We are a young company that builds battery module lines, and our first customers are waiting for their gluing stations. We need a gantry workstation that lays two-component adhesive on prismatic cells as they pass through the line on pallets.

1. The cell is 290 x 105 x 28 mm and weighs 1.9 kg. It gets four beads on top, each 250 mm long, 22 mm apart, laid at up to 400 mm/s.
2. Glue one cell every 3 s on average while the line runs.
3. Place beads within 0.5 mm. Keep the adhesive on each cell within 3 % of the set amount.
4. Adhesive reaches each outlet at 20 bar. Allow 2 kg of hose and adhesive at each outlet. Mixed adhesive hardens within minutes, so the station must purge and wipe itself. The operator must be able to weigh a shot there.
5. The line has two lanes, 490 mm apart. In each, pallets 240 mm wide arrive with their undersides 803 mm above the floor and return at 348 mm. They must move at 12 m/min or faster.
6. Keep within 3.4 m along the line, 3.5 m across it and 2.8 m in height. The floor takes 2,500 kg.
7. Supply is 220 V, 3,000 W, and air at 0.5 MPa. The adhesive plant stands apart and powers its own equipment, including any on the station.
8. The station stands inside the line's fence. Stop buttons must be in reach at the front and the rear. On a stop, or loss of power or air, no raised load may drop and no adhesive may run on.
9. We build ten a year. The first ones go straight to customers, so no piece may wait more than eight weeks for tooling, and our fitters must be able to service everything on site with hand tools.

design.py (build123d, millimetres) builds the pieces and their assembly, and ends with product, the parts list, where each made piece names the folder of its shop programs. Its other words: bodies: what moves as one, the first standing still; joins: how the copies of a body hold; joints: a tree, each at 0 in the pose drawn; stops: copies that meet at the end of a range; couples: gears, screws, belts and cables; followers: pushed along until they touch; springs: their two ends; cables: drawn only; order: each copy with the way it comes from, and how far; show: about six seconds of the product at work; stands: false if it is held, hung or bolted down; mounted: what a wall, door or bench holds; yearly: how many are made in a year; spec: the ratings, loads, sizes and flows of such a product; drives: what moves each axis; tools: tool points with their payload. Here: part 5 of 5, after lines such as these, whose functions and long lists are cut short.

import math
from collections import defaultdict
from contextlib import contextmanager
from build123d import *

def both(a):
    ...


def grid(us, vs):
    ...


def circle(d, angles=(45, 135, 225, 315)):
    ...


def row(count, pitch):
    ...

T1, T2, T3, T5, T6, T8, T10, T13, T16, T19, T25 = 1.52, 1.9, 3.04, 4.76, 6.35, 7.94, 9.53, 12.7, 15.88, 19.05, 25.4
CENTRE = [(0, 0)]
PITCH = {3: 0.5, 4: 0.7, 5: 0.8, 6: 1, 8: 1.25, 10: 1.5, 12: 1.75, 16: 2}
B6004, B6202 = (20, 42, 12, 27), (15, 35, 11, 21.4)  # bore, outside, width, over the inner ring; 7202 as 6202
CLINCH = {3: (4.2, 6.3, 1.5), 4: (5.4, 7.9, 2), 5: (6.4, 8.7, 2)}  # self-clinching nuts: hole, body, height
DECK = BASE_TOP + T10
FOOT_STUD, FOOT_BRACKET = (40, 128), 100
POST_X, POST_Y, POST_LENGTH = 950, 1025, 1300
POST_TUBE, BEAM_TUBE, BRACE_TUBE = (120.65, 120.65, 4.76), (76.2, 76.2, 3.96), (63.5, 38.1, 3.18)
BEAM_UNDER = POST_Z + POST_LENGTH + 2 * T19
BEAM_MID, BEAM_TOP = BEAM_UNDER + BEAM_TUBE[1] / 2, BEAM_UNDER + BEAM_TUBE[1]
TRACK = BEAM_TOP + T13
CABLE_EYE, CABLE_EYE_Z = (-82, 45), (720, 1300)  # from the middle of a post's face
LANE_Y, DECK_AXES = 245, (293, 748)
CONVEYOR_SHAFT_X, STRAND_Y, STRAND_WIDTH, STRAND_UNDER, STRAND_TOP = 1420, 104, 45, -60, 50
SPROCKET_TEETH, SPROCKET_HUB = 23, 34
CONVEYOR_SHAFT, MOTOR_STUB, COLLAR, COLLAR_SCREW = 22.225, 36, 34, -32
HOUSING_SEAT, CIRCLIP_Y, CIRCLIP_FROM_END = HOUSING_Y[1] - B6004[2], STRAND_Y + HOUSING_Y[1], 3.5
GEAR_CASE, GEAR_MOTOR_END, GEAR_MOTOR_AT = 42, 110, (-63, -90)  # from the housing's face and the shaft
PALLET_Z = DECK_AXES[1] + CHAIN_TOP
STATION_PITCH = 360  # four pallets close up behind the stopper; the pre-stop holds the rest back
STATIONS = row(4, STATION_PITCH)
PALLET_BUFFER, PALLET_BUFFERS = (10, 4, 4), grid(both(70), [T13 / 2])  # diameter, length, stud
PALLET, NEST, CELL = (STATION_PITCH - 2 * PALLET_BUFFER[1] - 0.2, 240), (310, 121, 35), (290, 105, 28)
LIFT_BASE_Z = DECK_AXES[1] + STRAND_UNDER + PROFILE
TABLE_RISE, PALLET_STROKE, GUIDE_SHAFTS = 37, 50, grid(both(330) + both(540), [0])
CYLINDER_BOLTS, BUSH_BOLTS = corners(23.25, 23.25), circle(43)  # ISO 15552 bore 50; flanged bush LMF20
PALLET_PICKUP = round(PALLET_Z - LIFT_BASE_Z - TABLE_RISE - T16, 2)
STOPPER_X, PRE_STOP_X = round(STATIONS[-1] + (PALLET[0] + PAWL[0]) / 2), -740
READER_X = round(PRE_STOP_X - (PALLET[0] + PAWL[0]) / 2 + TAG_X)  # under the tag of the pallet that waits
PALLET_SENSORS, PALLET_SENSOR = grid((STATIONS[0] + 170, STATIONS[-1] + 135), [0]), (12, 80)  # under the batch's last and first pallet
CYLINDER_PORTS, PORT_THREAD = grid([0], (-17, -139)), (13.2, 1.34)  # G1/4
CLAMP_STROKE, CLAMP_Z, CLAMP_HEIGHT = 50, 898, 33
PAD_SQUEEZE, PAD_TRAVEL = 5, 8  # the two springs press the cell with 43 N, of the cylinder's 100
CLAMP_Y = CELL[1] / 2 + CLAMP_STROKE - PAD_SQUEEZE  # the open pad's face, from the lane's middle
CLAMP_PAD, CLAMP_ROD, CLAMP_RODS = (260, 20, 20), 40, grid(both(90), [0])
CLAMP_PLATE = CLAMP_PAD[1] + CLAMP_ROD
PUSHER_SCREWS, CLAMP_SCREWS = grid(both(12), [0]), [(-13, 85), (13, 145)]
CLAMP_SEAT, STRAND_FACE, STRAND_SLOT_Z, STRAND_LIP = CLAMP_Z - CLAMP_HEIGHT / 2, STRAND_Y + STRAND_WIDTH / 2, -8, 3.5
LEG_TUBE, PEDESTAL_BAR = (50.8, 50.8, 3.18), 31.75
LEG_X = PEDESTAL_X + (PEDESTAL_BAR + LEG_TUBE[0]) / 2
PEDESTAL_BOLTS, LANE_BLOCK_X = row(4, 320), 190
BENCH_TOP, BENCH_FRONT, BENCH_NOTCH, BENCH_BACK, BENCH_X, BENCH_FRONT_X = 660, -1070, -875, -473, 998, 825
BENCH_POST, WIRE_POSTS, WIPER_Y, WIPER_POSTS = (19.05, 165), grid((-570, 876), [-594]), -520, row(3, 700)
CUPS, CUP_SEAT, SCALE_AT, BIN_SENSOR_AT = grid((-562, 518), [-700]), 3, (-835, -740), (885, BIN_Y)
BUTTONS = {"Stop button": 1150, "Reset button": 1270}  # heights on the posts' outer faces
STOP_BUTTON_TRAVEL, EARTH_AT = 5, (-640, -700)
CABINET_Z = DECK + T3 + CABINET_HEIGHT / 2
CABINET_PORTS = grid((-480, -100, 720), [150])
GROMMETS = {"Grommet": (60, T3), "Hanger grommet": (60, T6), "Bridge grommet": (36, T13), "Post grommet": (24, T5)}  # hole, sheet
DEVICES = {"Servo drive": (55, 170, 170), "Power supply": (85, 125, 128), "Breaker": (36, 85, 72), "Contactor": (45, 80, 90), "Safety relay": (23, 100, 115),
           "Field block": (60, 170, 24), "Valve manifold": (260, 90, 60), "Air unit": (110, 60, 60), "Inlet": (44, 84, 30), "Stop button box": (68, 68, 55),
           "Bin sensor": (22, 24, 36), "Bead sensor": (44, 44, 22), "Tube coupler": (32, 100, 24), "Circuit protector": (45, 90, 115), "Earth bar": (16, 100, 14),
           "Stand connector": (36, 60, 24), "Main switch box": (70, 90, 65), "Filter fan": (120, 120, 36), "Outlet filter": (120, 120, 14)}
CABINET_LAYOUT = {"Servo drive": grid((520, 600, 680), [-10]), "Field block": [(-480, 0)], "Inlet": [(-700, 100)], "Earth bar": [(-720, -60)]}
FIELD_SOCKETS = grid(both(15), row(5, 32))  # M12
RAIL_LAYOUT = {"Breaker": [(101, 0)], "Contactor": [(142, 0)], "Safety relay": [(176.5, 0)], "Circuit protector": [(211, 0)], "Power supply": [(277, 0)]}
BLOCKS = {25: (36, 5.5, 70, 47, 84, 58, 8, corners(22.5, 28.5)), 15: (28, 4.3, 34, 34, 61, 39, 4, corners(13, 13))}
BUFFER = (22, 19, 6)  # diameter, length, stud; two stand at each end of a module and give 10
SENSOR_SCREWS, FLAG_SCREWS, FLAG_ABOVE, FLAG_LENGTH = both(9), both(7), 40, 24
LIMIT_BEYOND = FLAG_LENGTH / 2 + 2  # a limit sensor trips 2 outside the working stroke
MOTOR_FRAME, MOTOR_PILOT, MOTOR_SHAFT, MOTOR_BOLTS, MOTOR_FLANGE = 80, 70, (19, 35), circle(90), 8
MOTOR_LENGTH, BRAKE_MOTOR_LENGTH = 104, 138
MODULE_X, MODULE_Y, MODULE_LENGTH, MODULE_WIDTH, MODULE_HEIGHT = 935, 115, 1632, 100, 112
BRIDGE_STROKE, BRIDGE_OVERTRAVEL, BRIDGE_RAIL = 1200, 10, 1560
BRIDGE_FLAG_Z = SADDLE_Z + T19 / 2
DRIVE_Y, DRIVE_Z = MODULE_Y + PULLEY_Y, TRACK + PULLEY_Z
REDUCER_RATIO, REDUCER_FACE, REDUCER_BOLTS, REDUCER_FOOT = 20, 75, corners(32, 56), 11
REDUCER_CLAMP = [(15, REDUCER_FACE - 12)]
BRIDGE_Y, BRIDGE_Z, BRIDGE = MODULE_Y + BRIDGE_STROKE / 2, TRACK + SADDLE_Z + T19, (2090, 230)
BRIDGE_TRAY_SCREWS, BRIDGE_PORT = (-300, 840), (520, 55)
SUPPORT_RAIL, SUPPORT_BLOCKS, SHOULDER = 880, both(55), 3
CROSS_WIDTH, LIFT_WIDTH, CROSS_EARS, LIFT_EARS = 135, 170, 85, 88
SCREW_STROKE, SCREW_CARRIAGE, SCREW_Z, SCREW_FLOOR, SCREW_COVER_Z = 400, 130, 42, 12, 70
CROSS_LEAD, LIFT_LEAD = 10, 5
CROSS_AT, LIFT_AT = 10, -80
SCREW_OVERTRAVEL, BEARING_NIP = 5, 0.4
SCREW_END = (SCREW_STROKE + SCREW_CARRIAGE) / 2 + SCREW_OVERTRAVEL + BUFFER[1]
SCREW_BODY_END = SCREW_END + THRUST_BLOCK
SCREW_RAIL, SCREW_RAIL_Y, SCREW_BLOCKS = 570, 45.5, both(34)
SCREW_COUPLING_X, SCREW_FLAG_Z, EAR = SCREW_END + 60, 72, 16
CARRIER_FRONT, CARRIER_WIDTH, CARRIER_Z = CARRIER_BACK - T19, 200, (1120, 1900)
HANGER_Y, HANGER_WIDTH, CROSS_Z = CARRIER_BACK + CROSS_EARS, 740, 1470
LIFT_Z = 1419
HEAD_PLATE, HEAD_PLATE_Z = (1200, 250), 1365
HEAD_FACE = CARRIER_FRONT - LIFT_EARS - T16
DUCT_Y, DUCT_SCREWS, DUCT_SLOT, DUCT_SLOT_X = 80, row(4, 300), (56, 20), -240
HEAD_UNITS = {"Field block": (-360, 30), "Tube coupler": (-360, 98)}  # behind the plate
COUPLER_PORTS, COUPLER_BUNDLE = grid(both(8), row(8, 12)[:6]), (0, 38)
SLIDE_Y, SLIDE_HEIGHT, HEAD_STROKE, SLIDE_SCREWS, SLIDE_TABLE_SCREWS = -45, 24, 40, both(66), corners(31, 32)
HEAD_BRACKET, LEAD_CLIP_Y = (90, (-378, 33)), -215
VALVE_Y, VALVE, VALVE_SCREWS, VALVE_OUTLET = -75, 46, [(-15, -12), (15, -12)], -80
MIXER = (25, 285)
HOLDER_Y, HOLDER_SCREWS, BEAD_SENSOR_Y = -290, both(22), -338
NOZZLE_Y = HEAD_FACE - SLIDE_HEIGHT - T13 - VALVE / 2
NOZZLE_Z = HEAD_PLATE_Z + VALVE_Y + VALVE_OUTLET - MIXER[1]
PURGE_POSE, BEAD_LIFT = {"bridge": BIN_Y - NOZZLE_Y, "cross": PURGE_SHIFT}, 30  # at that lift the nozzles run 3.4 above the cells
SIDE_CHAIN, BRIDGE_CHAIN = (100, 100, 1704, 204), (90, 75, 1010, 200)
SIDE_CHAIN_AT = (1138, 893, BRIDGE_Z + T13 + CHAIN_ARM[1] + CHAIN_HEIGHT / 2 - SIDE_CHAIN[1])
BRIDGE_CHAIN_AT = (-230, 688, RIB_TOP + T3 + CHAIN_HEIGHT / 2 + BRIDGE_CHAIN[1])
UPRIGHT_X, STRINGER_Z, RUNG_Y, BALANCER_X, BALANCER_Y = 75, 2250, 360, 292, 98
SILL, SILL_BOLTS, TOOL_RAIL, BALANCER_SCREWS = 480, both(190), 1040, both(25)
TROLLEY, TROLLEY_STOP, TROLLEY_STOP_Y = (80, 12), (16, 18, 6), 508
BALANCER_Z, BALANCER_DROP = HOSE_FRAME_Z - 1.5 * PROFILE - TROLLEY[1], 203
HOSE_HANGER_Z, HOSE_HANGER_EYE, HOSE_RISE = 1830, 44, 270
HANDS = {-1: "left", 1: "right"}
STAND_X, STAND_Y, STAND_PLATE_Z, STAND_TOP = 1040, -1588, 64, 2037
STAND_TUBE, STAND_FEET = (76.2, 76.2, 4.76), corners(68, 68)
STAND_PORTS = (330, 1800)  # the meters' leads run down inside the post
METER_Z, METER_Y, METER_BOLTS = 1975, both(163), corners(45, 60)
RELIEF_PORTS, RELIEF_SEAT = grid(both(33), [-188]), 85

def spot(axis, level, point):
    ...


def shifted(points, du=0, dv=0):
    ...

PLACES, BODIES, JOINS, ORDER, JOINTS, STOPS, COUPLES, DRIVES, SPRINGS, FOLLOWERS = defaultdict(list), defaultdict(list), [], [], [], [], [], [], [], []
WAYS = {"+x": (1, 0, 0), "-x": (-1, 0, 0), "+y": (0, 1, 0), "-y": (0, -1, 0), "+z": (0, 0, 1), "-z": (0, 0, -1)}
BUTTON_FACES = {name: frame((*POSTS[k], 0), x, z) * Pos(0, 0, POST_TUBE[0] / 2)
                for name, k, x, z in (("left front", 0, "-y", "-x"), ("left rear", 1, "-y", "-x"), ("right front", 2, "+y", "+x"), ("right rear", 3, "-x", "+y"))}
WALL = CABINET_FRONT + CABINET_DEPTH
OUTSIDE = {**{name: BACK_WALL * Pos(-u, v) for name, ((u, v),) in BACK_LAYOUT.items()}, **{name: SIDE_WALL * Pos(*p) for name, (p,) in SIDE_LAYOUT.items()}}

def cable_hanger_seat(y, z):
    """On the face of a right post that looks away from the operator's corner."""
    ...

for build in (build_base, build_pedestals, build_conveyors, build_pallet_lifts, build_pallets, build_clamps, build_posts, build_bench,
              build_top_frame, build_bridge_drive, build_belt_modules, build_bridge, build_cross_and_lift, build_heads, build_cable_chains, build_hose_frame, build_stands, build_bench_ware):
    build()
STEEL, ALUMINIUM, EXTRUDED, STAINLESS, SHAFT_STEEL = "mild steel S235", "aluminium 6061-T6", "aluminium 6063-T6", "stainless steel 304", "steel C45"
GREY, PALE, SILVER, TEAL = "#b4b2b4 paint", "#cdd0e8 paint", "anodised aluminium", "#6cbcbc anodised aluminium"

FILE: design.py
MADE = {
    (STEEL, GREY): ("Skid", "Base cross tube", "Long spine", "Short spine", "Deck", "Centre pad", "Bracket pad", "Foot bracket", "Foot gusset", "Post pad", "Post foot", "Post", "Post cap",
                    "Frame pad", "Cable hanger", "Bolting pad", "End plate", "Knee brace", "Left beam", "Right beam", "Inner beam", "Outer tie", "Inner tie", "Tube cap", "Pedestal foot", "Pedestal leg",
                    "Pedestal bar", "Clamp bracket", "Bench tie", "Bench foot", "Bench leg", "Bench bearer", "Bench top", "Cabinet floor", "Cabinet roof", "Cabinet shell",
                    "Cabinet front", "Reducer seat", "Hanger plate", "Hanger flange", "Hanger gusset", "Stand plate", "Stand post", "Stand gusset", "Meter plate", "Meter gusset"),
    (STEEL, PALE): ("Track plate", "Centre plate", "Drive plate", "Side tray", "Bridge tray", "Chain bracket", "Rib cap"),
    (STEEL, "#f2ee0c paint"): ("Bridge plate", "Front rib", "Rear rib", "Cross rib"),
    (STEEL, "#12a012 paint"): ("Door panel",),
    (STEEL, "zinc steel"): ("Belt clamp", "Belt tensioner", "Bearing retainer"),
    (SHAFT_STEEL, "nickel"): ("Line shaft", "Drive shaft", "Idler shaft", "Conveyor shaft", "Conveyor drive shaft"),
    (STAINLESS, "stainless steel"): ("Bin shell", "Bin bottom", "Clamp spring"),
    (EXTRUDED, SILVER): ("Conveyor strand", "Conveyor tie", "Cover strip"),
    (EXTRUDED, "#6e6a7e anodised aluminium"): ("Belt module body",),
    (ALUMINIUM, "#6e6a7e anodised aluminium"): ("Cross body", "Lift body", "Rail beam"),
    (EXTRUDED, "#101010 anodised aluminium"): ("Hose sill", "Hose upright", "Hose stringer", "Hose long bar", "Hose end bar", "Hose rung", "Tool rail"),
    (ALUMINIUM, SILVER): ("Conveyor housing", "Lift table", "Table rib", "Lift base", "Clamp pusher", "Pallet", "Bench post", "Wiper bar", "Toe clamp", "Pulley block",
                          "Belt carriage", "End stop", "Saddle", "Saddle rib", "Chain arm", "Cross carriage", "Lift carriage", "Belt jaw", "Tail block",
                          "Cross motor plate", "Lift motor plate", "Cross cover", "Lift cover", "Thrust block", "Carrier spacer", "Sensor flag"),
    (ALUMINIUM, "#55505a anodised aluminium"): ("Closed bearing cap", "Open bearing cap", "Mixer cap", "Cell nest"),
    (ALUMINIUM, TEAL): ("Carrier plate", "Head plate", "Head bracket", "Stop block"),
    (ALUMINIUM, "#f0b8f0 anodised aluminium"): ("Mixer holder",),
    ("acetal (POM)", "black plastic"): ("Clamp pad",),
    ("PA12", "#b4b2b4 plastic"): ("Slack box", "Nip guard"),
}


def thread(m, axis, along, at=CENTRE, pitch=None, male=False):
    return [{"male": male, "d": m, "pitch": pitch or PITCH[m], "from": spot(axis, along[0], p), "to": spot(axis, along[1], p)} for p in at]


def bought(name, material, finish, grams, threads=(), **words):
    return {"bought": name, "material": material, "finish": finish, "grams": grams, **({"threads": threads} if threads else {}), **words}


def guide(name, size, length, grams_a_metre, block_grams):
    sold_as, (height, *_, m, bolts) = f"profile rail and carriage {size}, {length} long, medium preload", BLOCKS[size]
    return {name + " rail": bought(sold_as, "bearing steel", "ground steel", grams_a_metre * length / 1000),
            name + " rail block": bought(sold_as, "bearing steel", "ground steel", block_grams, thread(m, "z", (height, height - 1.75 * m), bolts))}


def ball_screw(name, lead):
    sold_as = f"ball screw and nut 20 x {lead}, thread {2 * SCREW_END:.0f} long, 15 kN"
    return {name + " ball screw": bought(sold_as, "bearing steel", "bright steel", 1400, thread(15, "z", (SCREW_END + 36, SCREW_END + 2 * B6202[2] - BEARING_NIP), pitch=1, male=True)),
            name + " ball nut": bought(sold_as, "bearing steel", "grey steel", 338)}


SERVO = "AC servo motor 220 V 750 W, 80 frame, 2.4 N m, 3000 rpm, with 23-bit absolute encoder"
BRAKE_SERVO = SERVO + " and 24 V spring brake"
REDUCER = "right-angle planetary reducer 20:1, 90 frame, two keyed outputs, clamping input 19"
GEAR_MOTOR = "flat hollow-shaft brushless gear motor 24 V 60 W, 50 rpm, with built-in driver and run and speed inputs"
LIFT_CYLINDER = "ISO air cylinder 50 x 50, rod tapped M10, with speed controllers and reed switches"
CLAMP_CYLINDER = "guided air cylinder 16 x 50, with reed switches"
HEAD_SLIDE = "flat air slide table, twin cylinder, 40 stroke, with stroke adjuster, end lock at the top and reed switches"
STOPPER = "air pallet stopper cylinder 25 x 10"
STOP_BUTTON = "emergency stop station, 40 mm head, twist release, 2 NC"
RESET_BUTTON = "push button station, 28 mm head, spring return, 1 NO"
MAIN_SWITCH = "enclosed rotary main switch 250 V 32 A, 2 poles, lockable"

BALANCER = "spring balancer 1.5 to 3 kg, 1 m of rope, with hose stirrup"
BOUGHT = {
    **{name: {"bought": "ISO4762 " + name.split()[1]} for name in PLACES if name.startswith("Screw M")},
    **{f"{name} {ring} ring": {"bought": sold_as} for name, sold_as in (("Shaft bearing", "BEARING 6004"), ("Tail bearing", "BEARING 6202")) for ring in ("inner", "outer")},
    **{f"Thrust bearing {ring} ring": bought("angular contact ball bearing 7202, sealed", "bearing steel", "ground steel", grams) for ring, grams in (("inner", 15), ("outer", 30))},
    **guide("Bridge", 25, BRIDGE_RAIL, 3210, 590), **guide("Support", 25, SUPPORT_RAIL, 3210, 590), **guide("Module", 15, SCREW_RAIL, 1450, 180),
    **ball_screw("Cross", CROSS_LEAD), **ball_screw("Lift", LIFT_LEAD),
    "Tie screw": {"bought": "ISO7380 M8x25"},
    "Cover cap": bought("press-in cover cap for a 14.5 hole, head 17", "HDPE", "#b4b2b4 plastic", 0.7),
    "Set screw": {"bought": "ISO4026 M6x6"},
    "Stud": {"bought": "ROD M8x85"},
    "Foot nut": {"bought": "ISO4032 M16"},
    "Jam nut": {"bought": "ISO4032 M5"},
    **{f"Clinch nut M{m}": {"bought": f"CLINCH M{m}"} for m in CLINCH},
    "Circlip": bought("external circlip DIN 471 20 x 1.2", "spring steel", "blackened steel", 1.3, flexible=True),
    "Locating pin": bought("hardened ground locating pin, round head 12, shank 8", "tool steel", "ground steel", 16),
    "Diamond pin": bought("hardened ground locating pin, diamond head 12, shank 8", "tool steel", "ground steel", 12),
    "Pallet bush": bought("hardened drill bush DIN 179 A 12 x 18 x 12", "tool steel", "ground steel", 13),
    "Radio tag": bought("passive radio tag 10 x 4.5, for flush fitting in metal", "PBT-GF30", "black plastic", 1),
    "Bridge dowel": {"bought": "ISO2338 10x30"},  # dowels are m6 in H7, drawn at their nominal size
    "Carriage dowel": {"bought": "ISO2338 5x20"},
    "Diamond dowel": bought("hardened ground locating pin, diamond head 4.98 x 10, shank 5 s6 x 10", "tool steel", "ground steel", 2.5),
    "Shoulder screw": bought("shoulder screw ISO 7379 8 x 40, M6", "alloy steel", "blackened steel", 22, thread(6, "z", (-CLAMP_ROD, -CLAMP_ROD - 11), male=True)),
    "Draw screw": bought("cap screw M5 x 80, threaded up to the head", "alloy steel", "blackened steel", 12, thread(5, "z", (-2, -80), male=True)),
    "Slot nut": bought("T-slot nut for profile, slot 8, M6, steel", "mild steel", "zinc steel", 13, thread(6, "z", (1.2, -6.4))),
    "Key": bought("parallel key DIN 6885 A 6 x 6 x 25", "steel C45", "bright steel", 7),
    "Lock nut": bought("bearing lock nut M15 x 1", "steel C45", "blackened steel", 19, thread(15, "z", (0, 12), pitch=1)),
    "Levelling foot": bought("steel levelling foot M16, base 80, 1500 kg", "mild steel", "#6a6264 paint", 900, thread(16, "z", FOOT_STUD, male=True)),
    "Base anchor": bought("bonded floor anchor M12 x 250 with nut and washer", "steel", "zinc steel", 135),
    "Stand anchor": bought("bonded floor anchor M12 x 220 with nut and washer", "steel", "zinc steel", 105),
    "Buffer": bought("elastomer profile buffer 22 x 19 with M6 stud, 15 J over 10 mm", "TPE", "black rubber", 10, thread(BUFFER[2], "z", (0, -10), male=True)),
    "Trolley stop": bought("rubber buffer 16 x 18 with M6 stud", "rubber", "black rubber", 9, thread(TROLLEY_STOP[2], "z", (0, -10), male=True)),
    "Pallet buffer": bought("polyurethane buffer 10 x 4 with M4 stud", "TPU", "#e8d820 plastic", 2, thread(PALLET_BUFFER[2], "z", (0, -10), male=True)),
    "Screw coupling": bought("clamp coupling 40 x 42, bores 12 and 19, 10 N m", "aluminium", SILVER, 120),  # its slits and screws aren't drawn
    "Line coupling": bought("clamp coupling 55 x 70, keyed bores 18 and 22, 60 N m rated, 120 N m peak", "aluminium", SILVER, 380),
    "Bridge pulley": bought("timing pulley HTD 8M, 26 teeth, 30 mm belt, bore 22, keyway", "aluminium", SILVER, 270),
    "Conveyor sprocket": bought("sprocket 08B-1, 23 teeth, bore 7/8 inch, keyway 6", "steel C45", "bright steel", 380),
    "Shaft collar": bought("keyed set collar 34 x 34, bore 7/8 inch", "steel", "zinc steel", 130, thread(6, "y", (-SPROCKET_HUB / 2, -CONVEYOR_SHAFT / 2), [(0, COLLAR_SCREW)])),
    "Bridge belt": bought("timing belt round-tooth 8 mm, 30 wide, steel cords, open, 459 teeth", "rubber", "black rubber", 700, flexible=True),
    # Six pallets that wait on the free rollers, and the chains on their guides, drag 120 N: 5.6 N m of the gear motor's 9.
    "Conveyor chain": bought("accumulating roller chain 08B, 27 wide, plastic side rollers 16, 484 pitches, with connecting link", "steel", "blackened steel", 5500),
    "Chain guide": bought("chain guide profile 33 x 8 with rib for 08B, UHMW polyethylene", "HDPE", "white plastic", 355),
    "Chain tensioner": bought("spring chain tensioner 60 N, 40 stroke, with polyethylene shoe", "PA6", "black plastic", 110),
    **{"Side chain " + part: bought("covered cable chain 45 x 100, bend radius 100", "PA6", "#b8b6b8 plastic", grams) for part, grams in (("run", 4500), ("bend", 1000))},
    **{"Bridge chain " + part: bought("covered cable chain 45 x 90, bend radius 75", "PA6", "#b8b6b8 plastic", grams) for part, grams in (("run", 2500), ("bend", 900))},
    "Servo case": bought(SERVO, "aluminium", "#8c888c paint", 1700),
    "Servo rotor": bought(SERVO, "steel", "bright steel", 700),
    "Brake servo case": bought(BRAKE_SERVO, "aluminium", "#8c888c paint", 2400),
    "Brake servo rotor": bought(BRAKE_SERVO, "steel", "bright steel", 750),
    "Reducer case": bought(REDUCER, "aluminium", "#8c888c paint", 3400, thread(5, "z", (REDUCER_FACE, REDUCER_FACE - 15), MOTOR_BOLTS)),
    "Reducer output": bought(REDUCER, "steel", "bright steel", 1200),
    "Reducer input": bought(REDUCER, "steel", "bright steel", 210, thread(5, "y", (-1, -18), REDUCER_CLAMP)),
    "Gear motor case": bought(GEAR_MOTOR, "aluminium", "#8c888c paint", 1900),
    "Gear motor sleeve": bought(GEAR_MOTOR, "steel", "bright steel", 340),
    "Lift cylinder body": bought(LIFT_CYLINDER, "aluminium", SILVER, 985, thread(8, "z", (0, -16), CYLINDER_BOLTS) + thread(PORT_THREAD[0], "y", (-32.5, -21), CYLINDER_PORTS, PORT_THREAD[1])),
    "Check valve": bought("pilot-operated check valve G1/4", "brass", "nickel", 70, thread(PORT_THREAD[0], "z", (0, -8), pitch=PORT_THREAD[1], male=True)),
    "Lift cylinder rod": bought(LIFT_CYLINDER, "steel C45", "chrome", 490, thread(10, "z", (TABLE_RISE, TABLE_RISE - 16))),
    "Ball bush": bought("flanged linear ball bush 20 x 32 x 80", "bearing steel", "ground steel", 260),
    "Guide shaft": bought("hardened ground shaft 20 g6 x 175, one end tapped M8", "hardened shaft steel", "chrome", 420, thread(8, "z", (0, -20))),
    "Stopper body": bought(STOPPER, "aluminium", "black paint", 280),
    "Stopper pawl": bought(STOPPER, "steel", "bright steel", 100),
    "Clamp cylinder body": bought(CLAMP_CYLINDER, "aluminium", SILVER, 400),
    "Clamp cylinder slide": bought(CLAMP_CYLINDER, "steel", "bright steel", 230, thread(5, "y", (CLAMP_PLATE, CLAMP_PLATE + 10), PUSHER_SCREWS)),
    "Head slide body": bought(HEAD_SLIDE, "aluminium", TEAL, 420, thread(6, "z", (0, 14), grid([0], SLIDE_SCREWS))),
    "Head slide table": bought(HEAD_SLIDE, "steel", "bright steel", 480, thread(5, "z", (SLIDE_HEIGHT, 14.5), SLIDE_TABLE_SCREWS)),
    "Shock absorber": bought("shock absorber M10 x 1, 7 stroke", "steel", "blackened steel", 20, thread(10, "z", (11, 45), pitch=1, male=True)),
    "Dispense valve": bought("two-component dispense valve, opened by air, closed by springs", "stainless steel 304", "stainless steel", 1500,
                             thread(22, "y", (VALVE_OUTLET, VALVE_OUTLET - 12), [(0, VALVE / 2)], pitch=1.5, male=True)),
    "Mixer": bought("static mixer 9.5 x 230, 24 elements, in steel shroud with retaining nut", "stainless steel 304", "#8a8688 paint", 300, thread(22, "z", (0, -15), pitch=1.5)),
    "Metering unit": bought("two-component servo piston metering unit 220 V 2 x 400 W, with its own drives and safe torque off", "aluminium", "#8e8694 paint", 24000,
                            thread(8, "z", (0, 18), METER_BOLTS) + thread(12, "z", (RELIEF_SEAT, RELIEF_SEAT - 12), RELIEF_PORTS, pitch=1)),
    "Relief valve": bought("pressure relief cartridge M12 x 1, 30 bar", "stainless steel 304", "stainless steel", 60, thread(12, "z", (0, -10), pitch=1, male=True)),
    "Balancer": bought(BALANCER, "aluminium", "#77707a paint", 700),
    "Hose hanger": bought(BALANCER, "aluminium", "#77707a paint", 60),
    "Trolley": bought("roller trolley for profile slot 8, 20 kg", "steel", "zinc steel", 250, thread(6, "z", (-TROLLEY[1], 2), grid([0], BALANCER_SCREWS))),
    "Lead clip": bought("stand-off cable clip, 9 bore", "PA6", "white plastic", 3),
    "Cell": bought("prismatic battery cell 290 x 105 x 28", "aluminium", "#1414d8 plastic", 1900, prop=True),
    "Scale": bought("electronic bench scale 6 kg x 0.1 g, 24 V, with serial port", "ABS", "white plastic", 4200),
    "Cup": bought("sample cup 250 ml", "stainless steel 304", "stainless steel", 120),
    "Cup holder": bought("ring stand for a sample cup", "stainless steel 304", "stainless steel", 150),
    "Sponge": bought("wiping sponge 220 x 40 x 20 in lint-free cloth, self-adhesive", "foam", "#dcdcdc plastic", 8),
    "Pull handle": bought("recessed pull 96 x 38", "ABS", "#9a9496 plastic", 20),
    "Cable duct": bought("wiring duct 25 x 25 with lid", "PVC", "#e6dcd2 plastic", 300),
    **{name: bought(f"rubber grommet for a {hole} hole in {sheet:.0f} mm sheet", "rubber", "black rubber", 7) for name, (hole, sheet) in GROMMETS.items()},
    "DIN rail": bought("mounting rail EN 60715, 35 x 7.5", "galvanised steel DX51D", "zinc steel", 115),
    "Rail end stop": bought("screw-down end stop for 35 mm rail", "aluminium", SILVER, 13),
    "Circuit protector": bought("electronic circuit protector 24 V, eight channels of 1 to 6 A", "PA6 V0", "dark grey plastic", 170),
    "Earth bar": bought("earth terminal bar, seven ways", "brass", "brass", 170),
    "Earth lug": bought("ring terminal DIN 46234 M6, 6 mm2", "copper", "tin", 2),
    "Main switch box": bought(MAIN_SWITCH, "PC", "#e8d820 plastic", 300),
    "Main switch": bought(MAIN_SWITCH, "PC", "#c0281e plastic", 30),
    "Filter fan": bought("filter fan 24 V 3 W, 120 x 120, 55 m3/h", "PC-ABS V0", "#b4b2b4 plastic", 300),
    "Outlet filter": bought("louvred outlet filter 120 x 120", "PC-ABS V0", "#b4b2b4 plastic", 110),
    "Stand connector": bought("panel connector 250 V 16 A with earth and Ethernet contacts", "aluminium", "#8c888c paint", 110),
    "Servo drive": bought("servo drive 220 V 750 W, 17 A peak, with quick-stop input, safe torque off, dynamic braking and brake output", "PC-ABS V0", "black plastic", 1300),
    "Power supply": bought("rail-mounted power supply 220 V to 24 V 20 A", "aluminium", SILVER, 1500),
    "Breaker": bought("rail-mounted circuit breaker, 2 poles, 20 A", "PA6 V0", "white plastic", 230),
    "Contactor": bought("safety contactor 25 A, coil 24 V", "PA6 V0", "dark grey plastic", 500),
    "Safety relay": bought("dual-channel safety relay 24 V", "PA6 V0", "#e8d820 plastic", 200),
    "Field block": bought("fieldbus block 24 V, ten M12 sockets, IP67", "PA6-GF30", "black plastic", 400),
    "Valve manifold": bought("solenoid valve manifold 24 V, eight 5/2 and four double 3/2 stations, two of these on a feed of their own, with Ethernet node", "aluminium", SILVER, 2200),
    "Tube coupler": bought("multi-tube connector, one bundle to twelve 4 mm push-in ports", "PBT-GF30", "black plastic", 120),
    "Air unit": bought("air filter and regulator with shut-off and dump valve, G3/8", "aluminium", SILVER, 900),
    "Inlet": bought("panel connector 250 V 32 A with earth, Ethernet and eight signal contacts", "aluminium", "#8c888c paint", 250),
    "Stop button box": bought(STOP_BUTTON, "PC", "#e8d820 plastic", 160),
    "Stop button": bought(STOP_BUTTON, "PC", "#c0281e plastic", 25),
    "Reset button box": bought(RESET_BUTTON, "PC", "#b4b2b4 plastic", 150),
    "Reset button": bought(RESET_BUTTON, "PC", "#2850c0 plastic", 20),
    "Pallet sensor": bought("inductive sensor M12 x 1, 24 V, 4 mm on all metals, with lock nut", "brass", "nickel", 45, thread(PALLET_SENSOR[0], "z", (0, 45), pitch=1, male=True)),
    "Bin sensor": bought("photoelectric sensor 24 V", "PBT-GF30", "#77707a plastic", 30),
    "Bead sensor": bought("laser bead sensor 24 V", "aluminium", "black paint", 90),
    "Slot sensor": bought("slotted optical sensor 24 V, 5 mm gap", "PC", "black plastic", 5),
    "Tag reader": bought("radio tag reader 24 V", "PBT-GF30", "black plastic", 130),
}
PIECES = {**{name: {"folder": name.lower().replace(" ", "_"), "material": material, "finish": finish} for (material, finish), names in MADE.items() for name in names}, **BOUGHT}
PIECES["Foot bracket"]["threads"] = thread(16, "z", (0, T19))
PIECES["Stand plate"]["threads"] = thread(16, "z", (0, T16), STAND_FEET)


# ---------------------------------------------------------------- cables, air lines and hoses
# 220 V, 20 A, from the inlet over the main switch and the breaker (2.5 mm2): the 24 V supply, and over the contactor the three servo drives.
#   Each drive feeds its motor by a 4 x 1.5 mm2 cable (17 A peak; the lift's has two more cores for the brake), and reads its encoder and its two limit sensors.
# Earth, from the inlet to the earth bar on the cabinet's wall, and from there to the supply, each drive and a screw of its own in the deck.
# 24 V, 20 A, from that supply over the circuit protector: four conveyor motors (3.5 A each), the fan, the safety relay with the contactor's coil and the dispense valves, the drives'
#   controls with the brake, and the master block. That block feeds and reads the manifold, the scale, the bin sensor and the other blocks. Each lane's block
#   gives its two conveyor motors run and speed, and reads its tag reader, pallet sensors and reed switches; the head's block its bead sensors and reed switches.
# The four stop buttons' two channels, in series with those of the line's fence on the inlet's signal contacts, open the safety relay; only the reset button closes it.
#   At once it takes the torque off the four meters and cuts the dispense valves' solenoids, so that these valves close by their springs.
#   At once, too, it drops the conveyor channels and gives the drives their quick stop (the bridge stands within 25 mm).
#   0.3 s later it drops the contactor, the drives' torque, the brake and the dump valve; check valves hold the lifts.
# Air, 0.5 MPa, over the air unit to the manifold, both outside the cabinet. 5/2: two lifts, two rows of clamps, four head slides;
#   3/2: two stoppers, two pre-stops, four dispense valves.
# The twin tube to each clamp is drawn as one line, and tees and cable ties are left off
# The line's controller and the adhesive system stand apart; the latter fills the metering units and runs them through the stands' connectors (220 V, 8 A each).
CABLES = []
POWER, SIGNAL, EARTH, AIR, HOSE = "black rubber", "dark grey rubber", "green plastic", "#50607a plastic", "#b8b4b4 plastic"


def way_points(route):
    """A route is a list of points; a body's name in it says what carries the points that follow."""
    body, points = "frame", []
    for item in route:
        if isinstance(item, str):
            body = item
        else:
            points.append((body, Vector(item)))
    return points


def cable(d, finish, points):
    CABLES.append({"d": d, "finish": finish, "through": [[body, [round(v, 1) for v in p], [round(v, 3) for v in way.normalized()]] for body, p, way in points]})


def lay(d, finish, *route):
    """A lead in straight runs, bent at five diameters."""
    points = way_points(route)
    laid = [(*points[0], points[1][1] - points[0][1])]
    for (_, a), (body, b), (_, c) in zip(points, points[1:], points[2:]):
        reach = min(5 * d, 0.48 * (b - a).length, 0.48 * (c - b).length)
        laid += [(body, b - (b - a).normalized() * reach, b - a), (body, b + (c - b).normalized() * reach, c - b)]
    cable(d, finish, laid + [(*points[-1], points[-1][1] - points[-2][1])])


def hang(d, finish, across, above, *route):
    """A hose in one smooth curve, across and above its bundle's middle; it leaves and arrives pointing down."""
    points, down, middle = way_points(route), Vector(0, 0, -1), []
    for (_, a), (body, b), (_, c) in zip(points, points[1:], points[2:]):
        way = (b - a).normalized() + (c - b).normalized()
        middle.append((body, b + Vector(across, 0, 0) + Vector(1, 0, 0).cross(way).normalized() * above, way))
    cable(d, finish, [(*points[0], down), *middle, (*points[-1], down)])


def moved(route, shift):
    return [p if isinstance(p, str) else tuple(Vector(p) + shift) for p in route]


def beside(route, k, layer=0):
    """The k-th lead of a bundle of six; thin leads lie in a layer on either side."""
    return moved(route, Vector(1, 1, 1) * 6.3 * (k - 2.5) + Vector(-9, 9, 0) * layer)


def chain_bend(centre, radius, way):
    return [tuple(Vector(centre) + Vector(way) * u + Vector(0, 0, v)) for u, v in circle(2.16 * radius, (-67.5, -22.5, 22.5, 67.5))]


PORT_Z, ON_DECK = CABINET_Z + CABINET_PORTS[0][1], DECK + 12
SIGNAL_PORT, MIDDLE_PORT, POWER_PORT = ((x, WALL + 70, PORT_Z) for x, _ in CABINET_PORTS)
FRONT_RISER, REAR_RISER = (tuple((cable_hanger_seat(y, 0) * Pos(*CABLE_EYE)).position)[:2] for y in both(POST_Y))
UP_THE_POST = [(FRONT_RISER[0], WALL + 70, PORT_Z), (*FRONT_RISER, PORT_Z), (*FRONT_RISER, 1430)]
SIDE_LOW, SIDE_HIGH = (SIDE_CHAIN_AT[2] + z for z in both(SIDE_CHAIN[1]))
BRIDGE_LOW, BRIDGE_HIGH = (BRIDGE_CHAIN_AT[2] + z for z in both(BRIDGE_CHAIN[1]))
TO_BRIDGE = [*UP_THE_POST, (SIDE_CHAIN_AT[0], -920, 1430), (SIDE_CHAIN_AT[0], -920, SIDE_LOW),
             "bridge", *chain_bend(SIDE_CHAIN_AT, SIDE_CHAIN[1], WAYS["+y"]), (SIDE_CHAIN_AT[0], 610, SIDE_HIGH), (1030, 610, BRIDGE_LOW)]
TO_CARRIER = [(900, BRIDGE_CHAIN_AT[1], BRIDGE_LOW), "cross", *chain_bend(BRIDGE_CHAIN_AT, BRIDGE_CHAIN[1], WAYS["-x"]), (50, BRIDGE_CHAIN_AT[1], BRIDGE_HIGH),
              (50, 560, BRIDGE_HIGH)]


def terminal(name, k=0, du=0, dv=0, out=0):
    """A point on the front of a unit in the cabinet."""
    x, z = {**CABINET_LAYOUT, **RAIL_LAYOUT}[name][k]
    return (x + du, WALL - DEVICES[name][2] - out, CABINET_Z + z + dv)


def master(k):
    """The k-th socket of the cabinet's field block."""
    return terminal("Field block", 0, *FIELD_SOCKETS[k], 8)


def channel(k):
    return terminal("Circuit protector", 0, *grid(row(4, 10), both(12))[k])


def earth(k):
    return terminal("Earth bar", dv=row(7, 14)[k])


def relay(k):
    return terminal("Safety relay", 0, *grid(both(5), row(7, 10))[k])


def on_unit(seat, *points):
    return [tuple((seat * Pos(*p)).position) for p in points]


def from_manifold(station, port=0):
    """Out of a station's outlet, and away from the wall."""
    u, v, w = 25 + row(12, 16)[station], DEVICES["Valve manifold"][1] / 2 + 3, 45 - 20 * port
    return on_unit(OUTSIDE["Valve manifold"], (u, v, w), (u, v + 70 + 15 * port, w), (u, v + 70 + 15 * port, 140))


def from_cabinet(start, port, k, layer=0):
    """From a terminal out through a grommet."""
    (x, outside, z), y = beside([port], k, layer)[0], -1040 + 3 * k
    return [start, (start[0], y, start[2]), (x, y, z), (x, outside, z)]


def wire_cabinet():
    def link(d, finish, a, b):
        y = min(a[1], b[1], WALL - 130) - 22 - 2 * len(CABLES) % 50
        lay(d, finish, a, (a[0], y, a[2]), (b[0], y, b[2]), b)
    main_in, main_out = (on_unit(OUTSIDE["Main switch box"], (0, v, -10), (0, v, -75)) for v in both(6))
    inlet, breaker = terminal("Inlet", dv=20), terminal("Breaker", dv=15)
    lay(9, POWER, inlet, (inlet[0], *main_in[0][1:]), main_in[0])
    lay(9, POWER, *main_out, (-560, -1000, breaker[2] + 90), (breaker[0], -1000, breaker[2]), breaker)
    link(9, POWER, terminal("Breaker", dv=-15), terminal("Contactor", dv=-15))
    link(8, POWER, terminal("Breaker"), terminal("Power supply", dv=-30))
    link(8, POWER, terminal("Power supply", dv=30), terminal("Circuit protector", dv=25))
    link(5, POWER, channel(4), relay(0))
    link(7, POWER, channel(5), master(0))
    link(5, EARTH, terminal("Inlet", dv=-30), earth(6))
    link(4, EARTH, earth(3), terminal("Power supply", du=25, dv=-30))
    link(6, SIGNAL, terminal("Inlet", du=10), master(1))
    for k, load in enumerate((terminal("Inlet", du=-10), terminal("Contactor", du=14), terminal("Circuit protector", dv=-25)), 1):
        link(5, SIGNAL, relay(k), load)
    for k, u in enumerate(row(3, 14)):
        link(8, POWER, terminal("Contactor", du=u, dv=16), terminal("Servo drive", k, -12, -50, 12))
        link(4, EARTH, earth(k), terminal("Servo drive", k, 12, -75))
    for source, v in ((channel(6), -55), (relay(5), -35), (master(6), -15)):  # 24 V, quick stop with torque off, and fieldbus, looped from drive to drive
        loop = [source] + [terminal("Servo drive", k, 12, v) for k in range(3)]
        for a, b in zip(loop, loop[1:]):
            link(5, SIGNAL, a, b)
    manifold, air_unit = OUTSIDE["Valve manifold"], OUTSIDE["Air unit"]
    lay(10, AIR, *on_unit(air_unit, (-55, 0, 35), (-190, 0, 35)), *on_unit(manifold, (260, 0, 100), (220, 0, 30), (130, 0, 30)))
    lay(5, SIGNAL, *from_cabinet(relay(4), SIGNAL_PORT, 3, -1), *on_unit(air_unit, (-140, 20, 50), (-55, 20, 50)))
    lay(6, SIGNAL, *from_cabinet(master(5), MIDDLE_PORT, 0), *on_unit(manifold, (-110, 110, 50), (-110, 45, 50)))
    lay(4, POWER, *from_cabinet(relay(12), MIDDLE_PORT, 1, 1), *on_unit(manifold, (-90, 110, 50), (-90, 45, 50)))  # the dispense valves' own feed
    lay(4, POWER, *from_cabinet(channel(7), SIGNAL_PORT, 1, 1), *on_unit(OUTSIDE["Filter fan"], (-40, 130, 25), (-40, 60, 25)))
    lay(5, EARTH, *from_cabinet(earth(5), SIGNAL_PORT, 2, 1), (EARTH_AT[0], EARTH_AT[1] - 55, DECK + 3), (EARTH_AT[0], EARTH_AT[1] - 16, DECK + 3))


def wire_buttons():
    def into(name):
        return on_unit(BUTTON_FACES[name], (0, PORT_Z if name == "left front" else 270, 20), (0, stop - half, 20))
    (stop, reset), half, left = BUTTONS.values(), DEVICES["Stop button box"][1] / 2, -POST_X - POST_TUBE[0] / 2 - 20
    lay(6, SIGNAL, *from_cabinet(relay(6), SIGNAL_PORT, 4, -1), (left, WALL + 55, PORT_Z), *into("left front"))
    lay(5, SIGNAL, *on_unit(BUTTON_FACES["left front"], (0, stop + half, 20), (0, reset - half, 20)))  # two more cores of that lead
    lay(6, SIGNAL, *from_cabinet(relay(7), SIGNAL_PORT, 3, 1), (-830, WALL + 90, ON_DECK + 30), (-830, -400, ON_DECK), (left, 860, ON_DECK), *into("left rear"))
    lay(6, SIGNAL, *from_cabinet(relay(8), MIDDLE_PORT, 1), (800, WALL + 110, ON_DECK), (800, 1170, ON_DECK), (POST_X, 1170, ON_DECK), *into("right rear"))
    lay(6, SIGNAL, *from_cabinet(relay(11), MIDDLE_PORT, 2), (830, WALL + 70, ON_DECK), (-left, -860, ON_DECK), *into("right front"))


def wire_servos():
    cross_flange, lift_flange = SCREW_BODY_END + T13 - CROSS_AT, LIFT_Z + SCREW_BODY_END + T13

    def through_bridge(du, dv):
        x, y = BRIDGE_PORT[0] + du, BRIDGE_Y + BRIDGE_PORT[1] + dv
        return [(1000, y, BRIDGE_LOW - du), (x, y, BRIDGE_LOW - du), (x, y, 1680)]
    for n, (d, finish, socket) in enumerate(((8, POWER, 38), (6, SIGNAL, 12))):
        def start(axis, k):
            return from_cabinet(terminal("Servo drive", axis, -12, 50 * n, 12), POWER_PORT, k)
        z, k = DRIVE_Z + REDUCER_FACE + MOTOR_LENGTH - socket, 5 * n
        lay(d, finish, *start(0, k), *beside([(760, WALL + 70, 175), (760, REAR_RISER[1], 175), (*REAR_RISER, 300), (*REAR_RISER, 1430), (430, REAR_RISER[1], 1470),
                                              (430, POST_Y, 1470), (430, POST_Y, 1640)], k),
            (100, 1044 + 9 * n, 1625), (100, 1044 + 9 * n, 1710), (40, 1044 + 9 * n, 1725), (10, DRIVE_Y + 100 + 10 * n, 1740), (0, DRIVE_Y + 100 + 10 * n, z), (0, DRIVE_Y + 52, z))
        x, k = cross_flange + MOTOR_LENGTH - socket, 2 + n
        lay(d, finish, *start(1, k), *beside(TO_BRIDGE, k), *through_bridge(10 * n - 5, -3), (330, 760, 1660), (330, 690, CROSS_Z), (x, 670, CROSS_Z),
            (x, HANGER_Y - SCREW_Z + 52, CROSS_Z))
        z, k = lift_flange + BRAKE_MOTOR_LENGTH - socket, 1 + 3 * n
        lay(d, finish, *start(2, k), *beside(TO_BRIDGE + TO_CARRIER, k), (125 - 10 * n, CARRIER_FRONT - SCREW_Z, BRIDGE_HIGH), (125 - 10 * n, CARRIER_FRONT - SCREW_Z, z),
            (52, CARRIER_FRONT - SCREW_Z, z))
    for n, s in enumerate(both(1)):  # the limit sensors
        def lead(axis, k, layer, way, *end):
            lay(4, SIGNAL, *from_cabinet(terminal("Servo drive", axis, 12, 25 + 8 * s), POWER_PORT, k, layer), *beside(way, k, layer), *end)
        x, y, z = MODULE_X - MODULE_WIDTH / 2 - 13, MODULE_Y + s * (BRIDGE_STROKE / 2 + LIMIT_BEYOND), TRACK + BRIDGE_FLAG_Z - FLAG_ABOVE
        lead(0, 1 + 3 * n, -1, UP_THE_POST, (815, -860, 1480), (815, -860, TRACK + 8), (x - 30, y - 60, TRACK + 8), (x - 30, y, z), (x, y, z))
        x, y, z = s * (SCREW_STROKE / 2 + LIMIT_BEYOND) - CROSS_AT, HANGER_Y - SCREW_FLAG_Z + FLAG_ABOVE, CROSS_Z + CROSS_WIDTH / 2 + 13
        lead(1, 2 + n, 1, TO_BRIDGE, *through_bridge(5 * s, 6), (x, 790, z + 75), (x, y, z + 75), (x, y, z))
        x, y, z = -LIFT_WIDTH / 2 - 13, CARRIER_FRONT - SCREW_FLAG_Z + FLAG_ABOVE, LIFT_Z + s * (SCREW_STROKE / 2 + LIMIT_BEYOND)
        lead(2, 2 + n, -1, TO_BRIDGE + TO_CARRIER, (x - 20, 540, BRIDGE_HIGH), (x - 20, y, 1850), (x - 20, y, z), (x, y, z))


def wire_heads():
    duct_y, duct_z, back = HEAD_FACE - 12, HEAD_PLATE_Z + DUCT_Y, HEAD_FACE + T16 + 32

    def socket(unit, du, dv=0):
        x, z = HEAD_UNITS[unit]
        return [(x + du, y, HEAD_PLATE_Z + z + dv) for y in (back + 30, back)]

    def along_duct(start, x, k, level):
        """From behind the plate, through its slot and the duct to x."""
        slot, y, z = DUCT_SLOT_X + 8 * (k - 2.5), duct_y - 12.5 + 4 * k, duct_z + 4 * (level - 2)
        return ["lift", *reversed(start), (slot, back + 30, z), (slot, y, z), (x, y, z)]

    def to_head(k):
        """Outermost in both cable chains."""
        across = 12 * (k - 2.5)
        return [*beside(UP_THE_POST, k), *moved(TO_BRIDGE[len(UP_THE_POST):], (across, 0, 0)), *moved(TO_CARRIER, (across / 4, across, 0)), *beside(loop, k)]
    # The bight under the sockets is deep enough for the lift's whole stroke.
    loop = [(-140, 540, BRIDGE_HIGH), (-140, 500, 1750), "lift", (-140, 495, 1290), (-240, 495, 1290)]
    lay(6, SIGNAL, *from_cabinet(master(9), SIGNAL_PORT, 0), *to_head(0), *socket("Field block", 64, -15))
    lay(8, AIR, *from_manifold(0), *to_head(5), *socket("Tube coupler", COUPLER_BUNDLE[1]))
    for k, x in enumerate(STATIONS, 1):
        s, head = -math.copysign(1, x), f"head {k}"  # the lines drop on the side toward the middle
        down, up, valve = (socket("Tube coupler", v, u) for u, v in COUPLER_PORTS[3 * k - 3:3 * k])
        for port, level, u, z in ((down, 4, 50, 1360), (up, 3, 56, 1340)):
            lay(4, AIR, *along_duct(port, x + u * s, k, level), (x + (u + 12) * s, HEAD_FACE - 7, z), (x + 38 * s, HEAD_FACE - 7, z))
        lay(4, AIR, *along_duct(valve, x + 68 * s, k, 2), (x + 68 * s, duct_y, duct_z - 50), head, (x + 80 * s, NOZZLE_Y, 1285),
            (x + 50 * s, NOZZLE_Y, 1285), (x + 50 * s, NOZZLE_Y, 1325), (x + 25 * s, NOZZLE_Y, 1325))
        lay(4, SIGNAL, *along_duct(socket("Field block", 32 * k - 96, -15), x + 62 * s, k, 1), (x + 62 * s, HEAD_FACE - 7, 1300), (x + 38 * s, HEAD_FACE - 7, 1300))
        u, y, z = x + HEAD_BRACKET[0] / 2 + 21, HEAD_FACE - SLIDE_HEIGHT - T13 / 2 + 12, HEAD_PLATE_Z + LEAD_CLIP_Y
        lay(4, SIGNAL, *along_duct(socket("Field block", 32 * k - 96, 15), x + 76 * s, k, 0), (x + 76 * s, duct_y, 1230), head, (u, y, z + 35),
            (u, y + 6, HEAD_PLATE_Z + BEAD_SENSOR_Y + 10), (x + 22, y + 6, HEAD_PLATE_Z + BEAD_SENSOR_Y + 10))


def wire_lanes():
    def signal(start, k, layer=0):
        return from_cabinet(start, SIGNAL_PORT, k, layer)

    def socket(y, k):
        v, u = FIELD_SOCKETS[k]
        return [(LANE_BLOCK_X + u, y + v, z) for z in (under - 60, under)]
    under = LIFT_BASE_Z - 32
    for n, y in enumerate(both(LANE_Y)):
        for port, (_, z) in enumerate(CYLINDER_PORTS):
            lay(6, AIR, *from_manifold(6 + n, port), (25, y - 50 + 8 * port, 490), (25, y - 50 + 8 * port, LIFT_BASE_Z + z - 40), (7, y - 50 + 8 * port, LIFT_BASE_Z + z - 7))
        for port, x in enumerate((STOPPER_X, PRE_STOP_X)):
            lay(6, AIR, *from_manifold(8 + n, port), (math.copysign(400, x), y - 68, 480), (x, y - 68, 480), (x, y - 68, LIFT_BASE_Z + 40), (x, y - 23, LIFT_BASE_Z + 40))
        main_y, rear = y + STRAND_FACE + 25, y + CLAMP_Y + 169
        lay(6, AIR, *from_manifold(10 + n), (-280, main_y, 560), (STATIONS[0] - 60, main_y, 620), (STATIONS[0] - 60, main_y, 780), (STATIONS[-1], main_y, 780))
        for k, x in enumerate(STATIONS):
            lay(4, AIR, (x, main_y, 780), (x, rear + 25, 850), (x, rear + 25, CLAMP_Z), (x, rear, CLAMP_Z))
            lay(4, SIGNAL, (x + 10, rear, CLAMP_Z), (x + 10, rear + 25, CLAMP_Z), (x + 10, rear + 25, 850), (x + 10, main_y + 10, 780), (x + 10, main_y + 10, 640), *socket(y, 6 + k))
        lay(6, SIGNAL, *signal(master(7 + n), 1 + n), (LANE_BLOCK_X, y - 90, 560), *socket(y, 2))
        lay(4, SIGNAL, (30.5, y - 15, under - 60), *socket(y, 0))
        lay(5, SIGNAL, (LANE_BLOCK_X - 64, y + 15, under), (LANE_BLOCK_X - 64, y + 55, 630), (READER_X - 70, y + 55, 630), (READER_X - 70, y, LIFT_BASE_Z + 36),
            (READER_X - 20, y, LIFT_BASE_Z + 36))
        for x, _ in PALLET_SENSORS:  # two inputs on one socket
            lay(4, SIGNAL, (x, y, PALLET_Z - 2 - PALLET_SENSOR[1]), (x, y, 560), (LANE_BLOCK_X + 64, y - 15, 560), socket(y, 4)[1])
        for z, end, port, k in zip(DECK_AXES, both(1), (SIGNAL_PORT, MIDDLE_PORT), (3, 1)):
            def to_motor(dz):
                v, w = y + CIRCLIP_Y + GEAR_MOTOR_END, z + end * GEAR_MOTOR_AT[1] + dz
                return [(end * 1150, y + 55, level + dz), (end * 1250, v + 50, level + dz), *[(end * (CONVEYOR_SHAFT_X + GEAR_MOTOR_AT[0]), v + out, w) for out in (50, 0)]]
            level = z - 110
            lay(6, POWER, *from_cabinet(channel(n + 1 + end), port, 3 + n), (end * (750 + 20 * n), WALL + 150, min(level, 590)), (end * (750 + 20 * n), y + 55, level - 8), *to_motor(-8))
            leg = (-LEG_X - LEG_TUBE[0] / 2 - 5, math.copysign(10, y))  # down the middle leg, between the lanes of returning pallets
            way = [(leg[0], y + 55, 560), (*leg, 560), (*leg, level + 8)] if end < 0 else [(450, y + 55, level + 8)]
            lay(5, SIGNAL, *reversed(socket(y, k)), (LANE_BLOCK_X + 40 * end, y + 55, 610), *way, *to_motor(8))
    x, y = shifted(circle(190, [135]), *SCALE_AT)[0]
    lay(5, SIGNAL, *signal(master(3), 2, -1), (x - 25, WALL + 60, 630), (x - 25, BENCH_BACK + 20, 630), (x - 25, BENCH_BACK + 20, BENCH_TOP + 30), (x - 25, y + 25, BENCH_TOP + 30),
        (x, y, BENCH_TOP + 30))
    x, y = BIN_SENSOR_AT
    lay(4, SIGNAL, *signal(master(4), 5), (x + 25, WALL + 86, 600), (x + 25, -895, 600), (x + 25, -895, BENCH_TOP + 14), (x + 35, y, BENCH_TOP + 14), (x + 11, y, BENCH_TOP + 14))


# The hoses' way from a stand to the gap between the front ties, on the right
TO_TIES = [(820, -1390, 1520), (600, -1270, 1385), (430, -1090, 1440)]


def wire_stands():
    low, high = STAND_PORTS
    face, unit_x, unit_z = STAND_Y + STAND_TUBE[0] / 2, STAND_X - STAND_TUBE[0] / 2 - T13 - 12, METER_Z - 115
    for s, (e, y) in grid(both(1), list(zip(both(1), METER_Y))):
        x = s * (STAND_X + 4 * e)
        lay(7, POWER, (x, face, low), (x, STAND_Y - 10, low), (x, STAND_Y - 10, high), (x, face + 45, high), (s * unit_x, face + 45 + 15 * e, high),
            (s * unit_x, STAND_Y + y, high), (s * unit_x, STAND_Y + y, unit_z))
    for n, s in enumerate(both(1)):  # torque off: under the front ties, along the hoses, and from meter to meter
        near, far = (STAND_Y + y for y in METER_Y)
        lay(5, SIGNAL, *from_cabinet(relay(9 + n), POWER_PORT, 1 + 3 * n, 1), *beside(UP_THE_POST, 1 + 3 * n, 1), (780, -950 - 8 * n, BEAM_UNDER - 12),
            (s * 460, -950 - 8 * n, BEAM_UNDER - 12), *[(s * (x + 36), y, z) for x, y, z in reversed(TO_TIES)], (s * unit_x, far + 60, 1660), (s * unit_x, far + 60, unit_z))
        lay(5, SIGNAL, *[(s * unit_x, y, z) for y, z in ((far - 55, unit_z), (far - 55, unit_z - 40), (near + 55, unit_z - 40), (near + 55, unit_z))])

def lay_hoses():  # the inner heads' hoses run close under the outer ones'
    """Each head has its own metering unit, and one unbranched hose from each of its two pistons."""
    outlet_x, outlet_z, port_z = STAND_X - STAND_TUBE[0] / 2 - T13 - 60, METER_Z - 232, HEAD_PLATE_Z + VALVE_Y + 76
    for k, x in enumerate(STATIONS, 1):
        s, layer = round(math.copysign(1, x)), 1 if abs(x) > STATION_PITCH else -1
        start = [] if layer > 0 else [(outlet_x - 20, STAND_Y - 40, 1590)]
        way = [(s * u, y, z) for u, y, z in start + TO_TIES + [(363, -POST_Y, BEAM_MID), (330, -950, 1700)]]
        for e in both(1):
            hang(16, HOSE, s * (18 * e + 6 * layer), 8.5 * layer, (s * outlet_x, STAND_Y + METER_Y[layer > 0] + 33 * e, outlet_z), *way,
                 HANDS[s] + " hanger", (s * BALANCER_X, BALANCER_Y, HOSE_HANGER_Z), f"head {k}", (0.6 * x + 0.4 * s * BALANCER_X, 290, 1555), (x + 12 * e * s, NOZZLE_Y, port_z))
    for s, hand in HANDS.items():  # the balancers' ropes
        lay(2, "steel", hand + " trolley", (s * BALANCER_X, BALANCER_Y, BALANCER_Z - BALANCER_DROP), hand + " hanger", (s * BALANCER_X, BALANCER_Y, HOSE_HANGER_Z + HOSE_HANGER_EYE))
    lay(1, "stainless steel", *[(x, y, BENCH_TOP + BENCH_POST[1] + 1) for x, y in WIRE_POSTS])  # scraping wire


for wire in (wire_cabinet, wire_buttons, wire_servos, wire_heads, wire_lanes, wire_stands, lay_hoses):
    wire()

OVER_CELLS, BEAD = -LANE_Y - NOZZLE_Y, (CELL[0] - 40) / 2
CLAMPS, PADS, HEADS = ([f"{name} {k + 1}" for k in range(len(STATIONS))] for name in ("near clamp", "near pad", "head"))
TROLLEYS, HANGERS = ([f"{hand} {part}" for hand in HANDS.values()] for part in ("trolley", "hanger"))
SHOW = [
    {"move": {"lift": 130, "near pallet lift": PALLET_STROKE - PALLET_PICKUP, "far feed conveyor": 180, "near return conveyor": -180, "far return conveyor": -180}, "seconds": 0.8},
    {"move": {"bridge": OVER_CELLS + 33, "cross": -BEAD, **dict.fromkeys(TROLLEYS, -480), **dict.fromkeys(HANGERS, -250), **dict.fromkeys(CLAMPS, PAD_SQUEEZE - CLAMP_STROKE)}, "seconds": 1.4},
    {"move": {**dict.fromkeys(CLAMPS, -CLAMP_STROKE), **dict.fromkeys(PADS, PAD_SQUEEZE)}, "seconds": 0.1},
    {"move": {"lift": BEAD_LIFT, **dict.fromkeys(HEADS, -HEAD_STROKE), **dict.fromkeys(HANGERS, -160)}, "seconds": 0.6},
    {"move": {"cross": BEAD}, "seconds": 1, "steady": True},
    {"move": {"bridge": OVER_CELLS + 11}, "seconds": 0.2},
    {"move": {"cross": -BEAD}, "seconds": 1, "steady": True},
    {"move": {"lift": 100, **dict.fromkeys(HEADS + CLAMPS + PADS, 0), **dict.fromkeys(HANGERS, -230)}, "seconds": 0.5},
    {"move": {**PURGE_POSE, **dict.fromkeys(TROLLEYS, -550), "near pallet lift": -PALLET_PICKUP}, "seconds": 1.3},
    {"move": {"lift": -100, **dict.fromkeys(HANGERS, -130)}, "seconds": 1.1},
]

product = {
    "name": "Battery cell gluing workstation",
    "yearly": 10,
    "pieces": {name: PIECES[name] for name in PLACES},
    "bodies": BODIES,
    "joins": JOINS,
    "joints": JOINTS,
    "stops": STOPS,
    "couples": COUPLES,
    "drives": DRIVES,
    "followers": FOLLOWERS,
    "springs": SPRINGS,
    "cables": CABLES,
    "order": ORDER,
    "tools": [{"on": f"Mixer-{k}", "at": [x, NOZZLE_Y, NOZZLE_Z], "payload_kg": 2} for k, x in enumerate(STATIONS, 1)],  # hoses and adhesive
    "show": SHOW,
    "stands": False,
    "mounted": [f"{piece}-{k + 1}" for piece in ("Levelling foot", "Base anchor", "Stand anchor") for k in range(len(PLACES[piece]))],  # the anchors draw the feet onto the floor
    "spec": {"grams": 1950000, "volts": 220, "watts": 3000,
             "flows": [{"of": "adhesive", "bar": 20, "in": [x, NOZZLE_Y, NOZZLE_Z + MIXER[1] + 10], "out": [x, NOZZLE_Y, NOZZLE_Z + 2], "bore": 3} for x in STATIONS]},
}
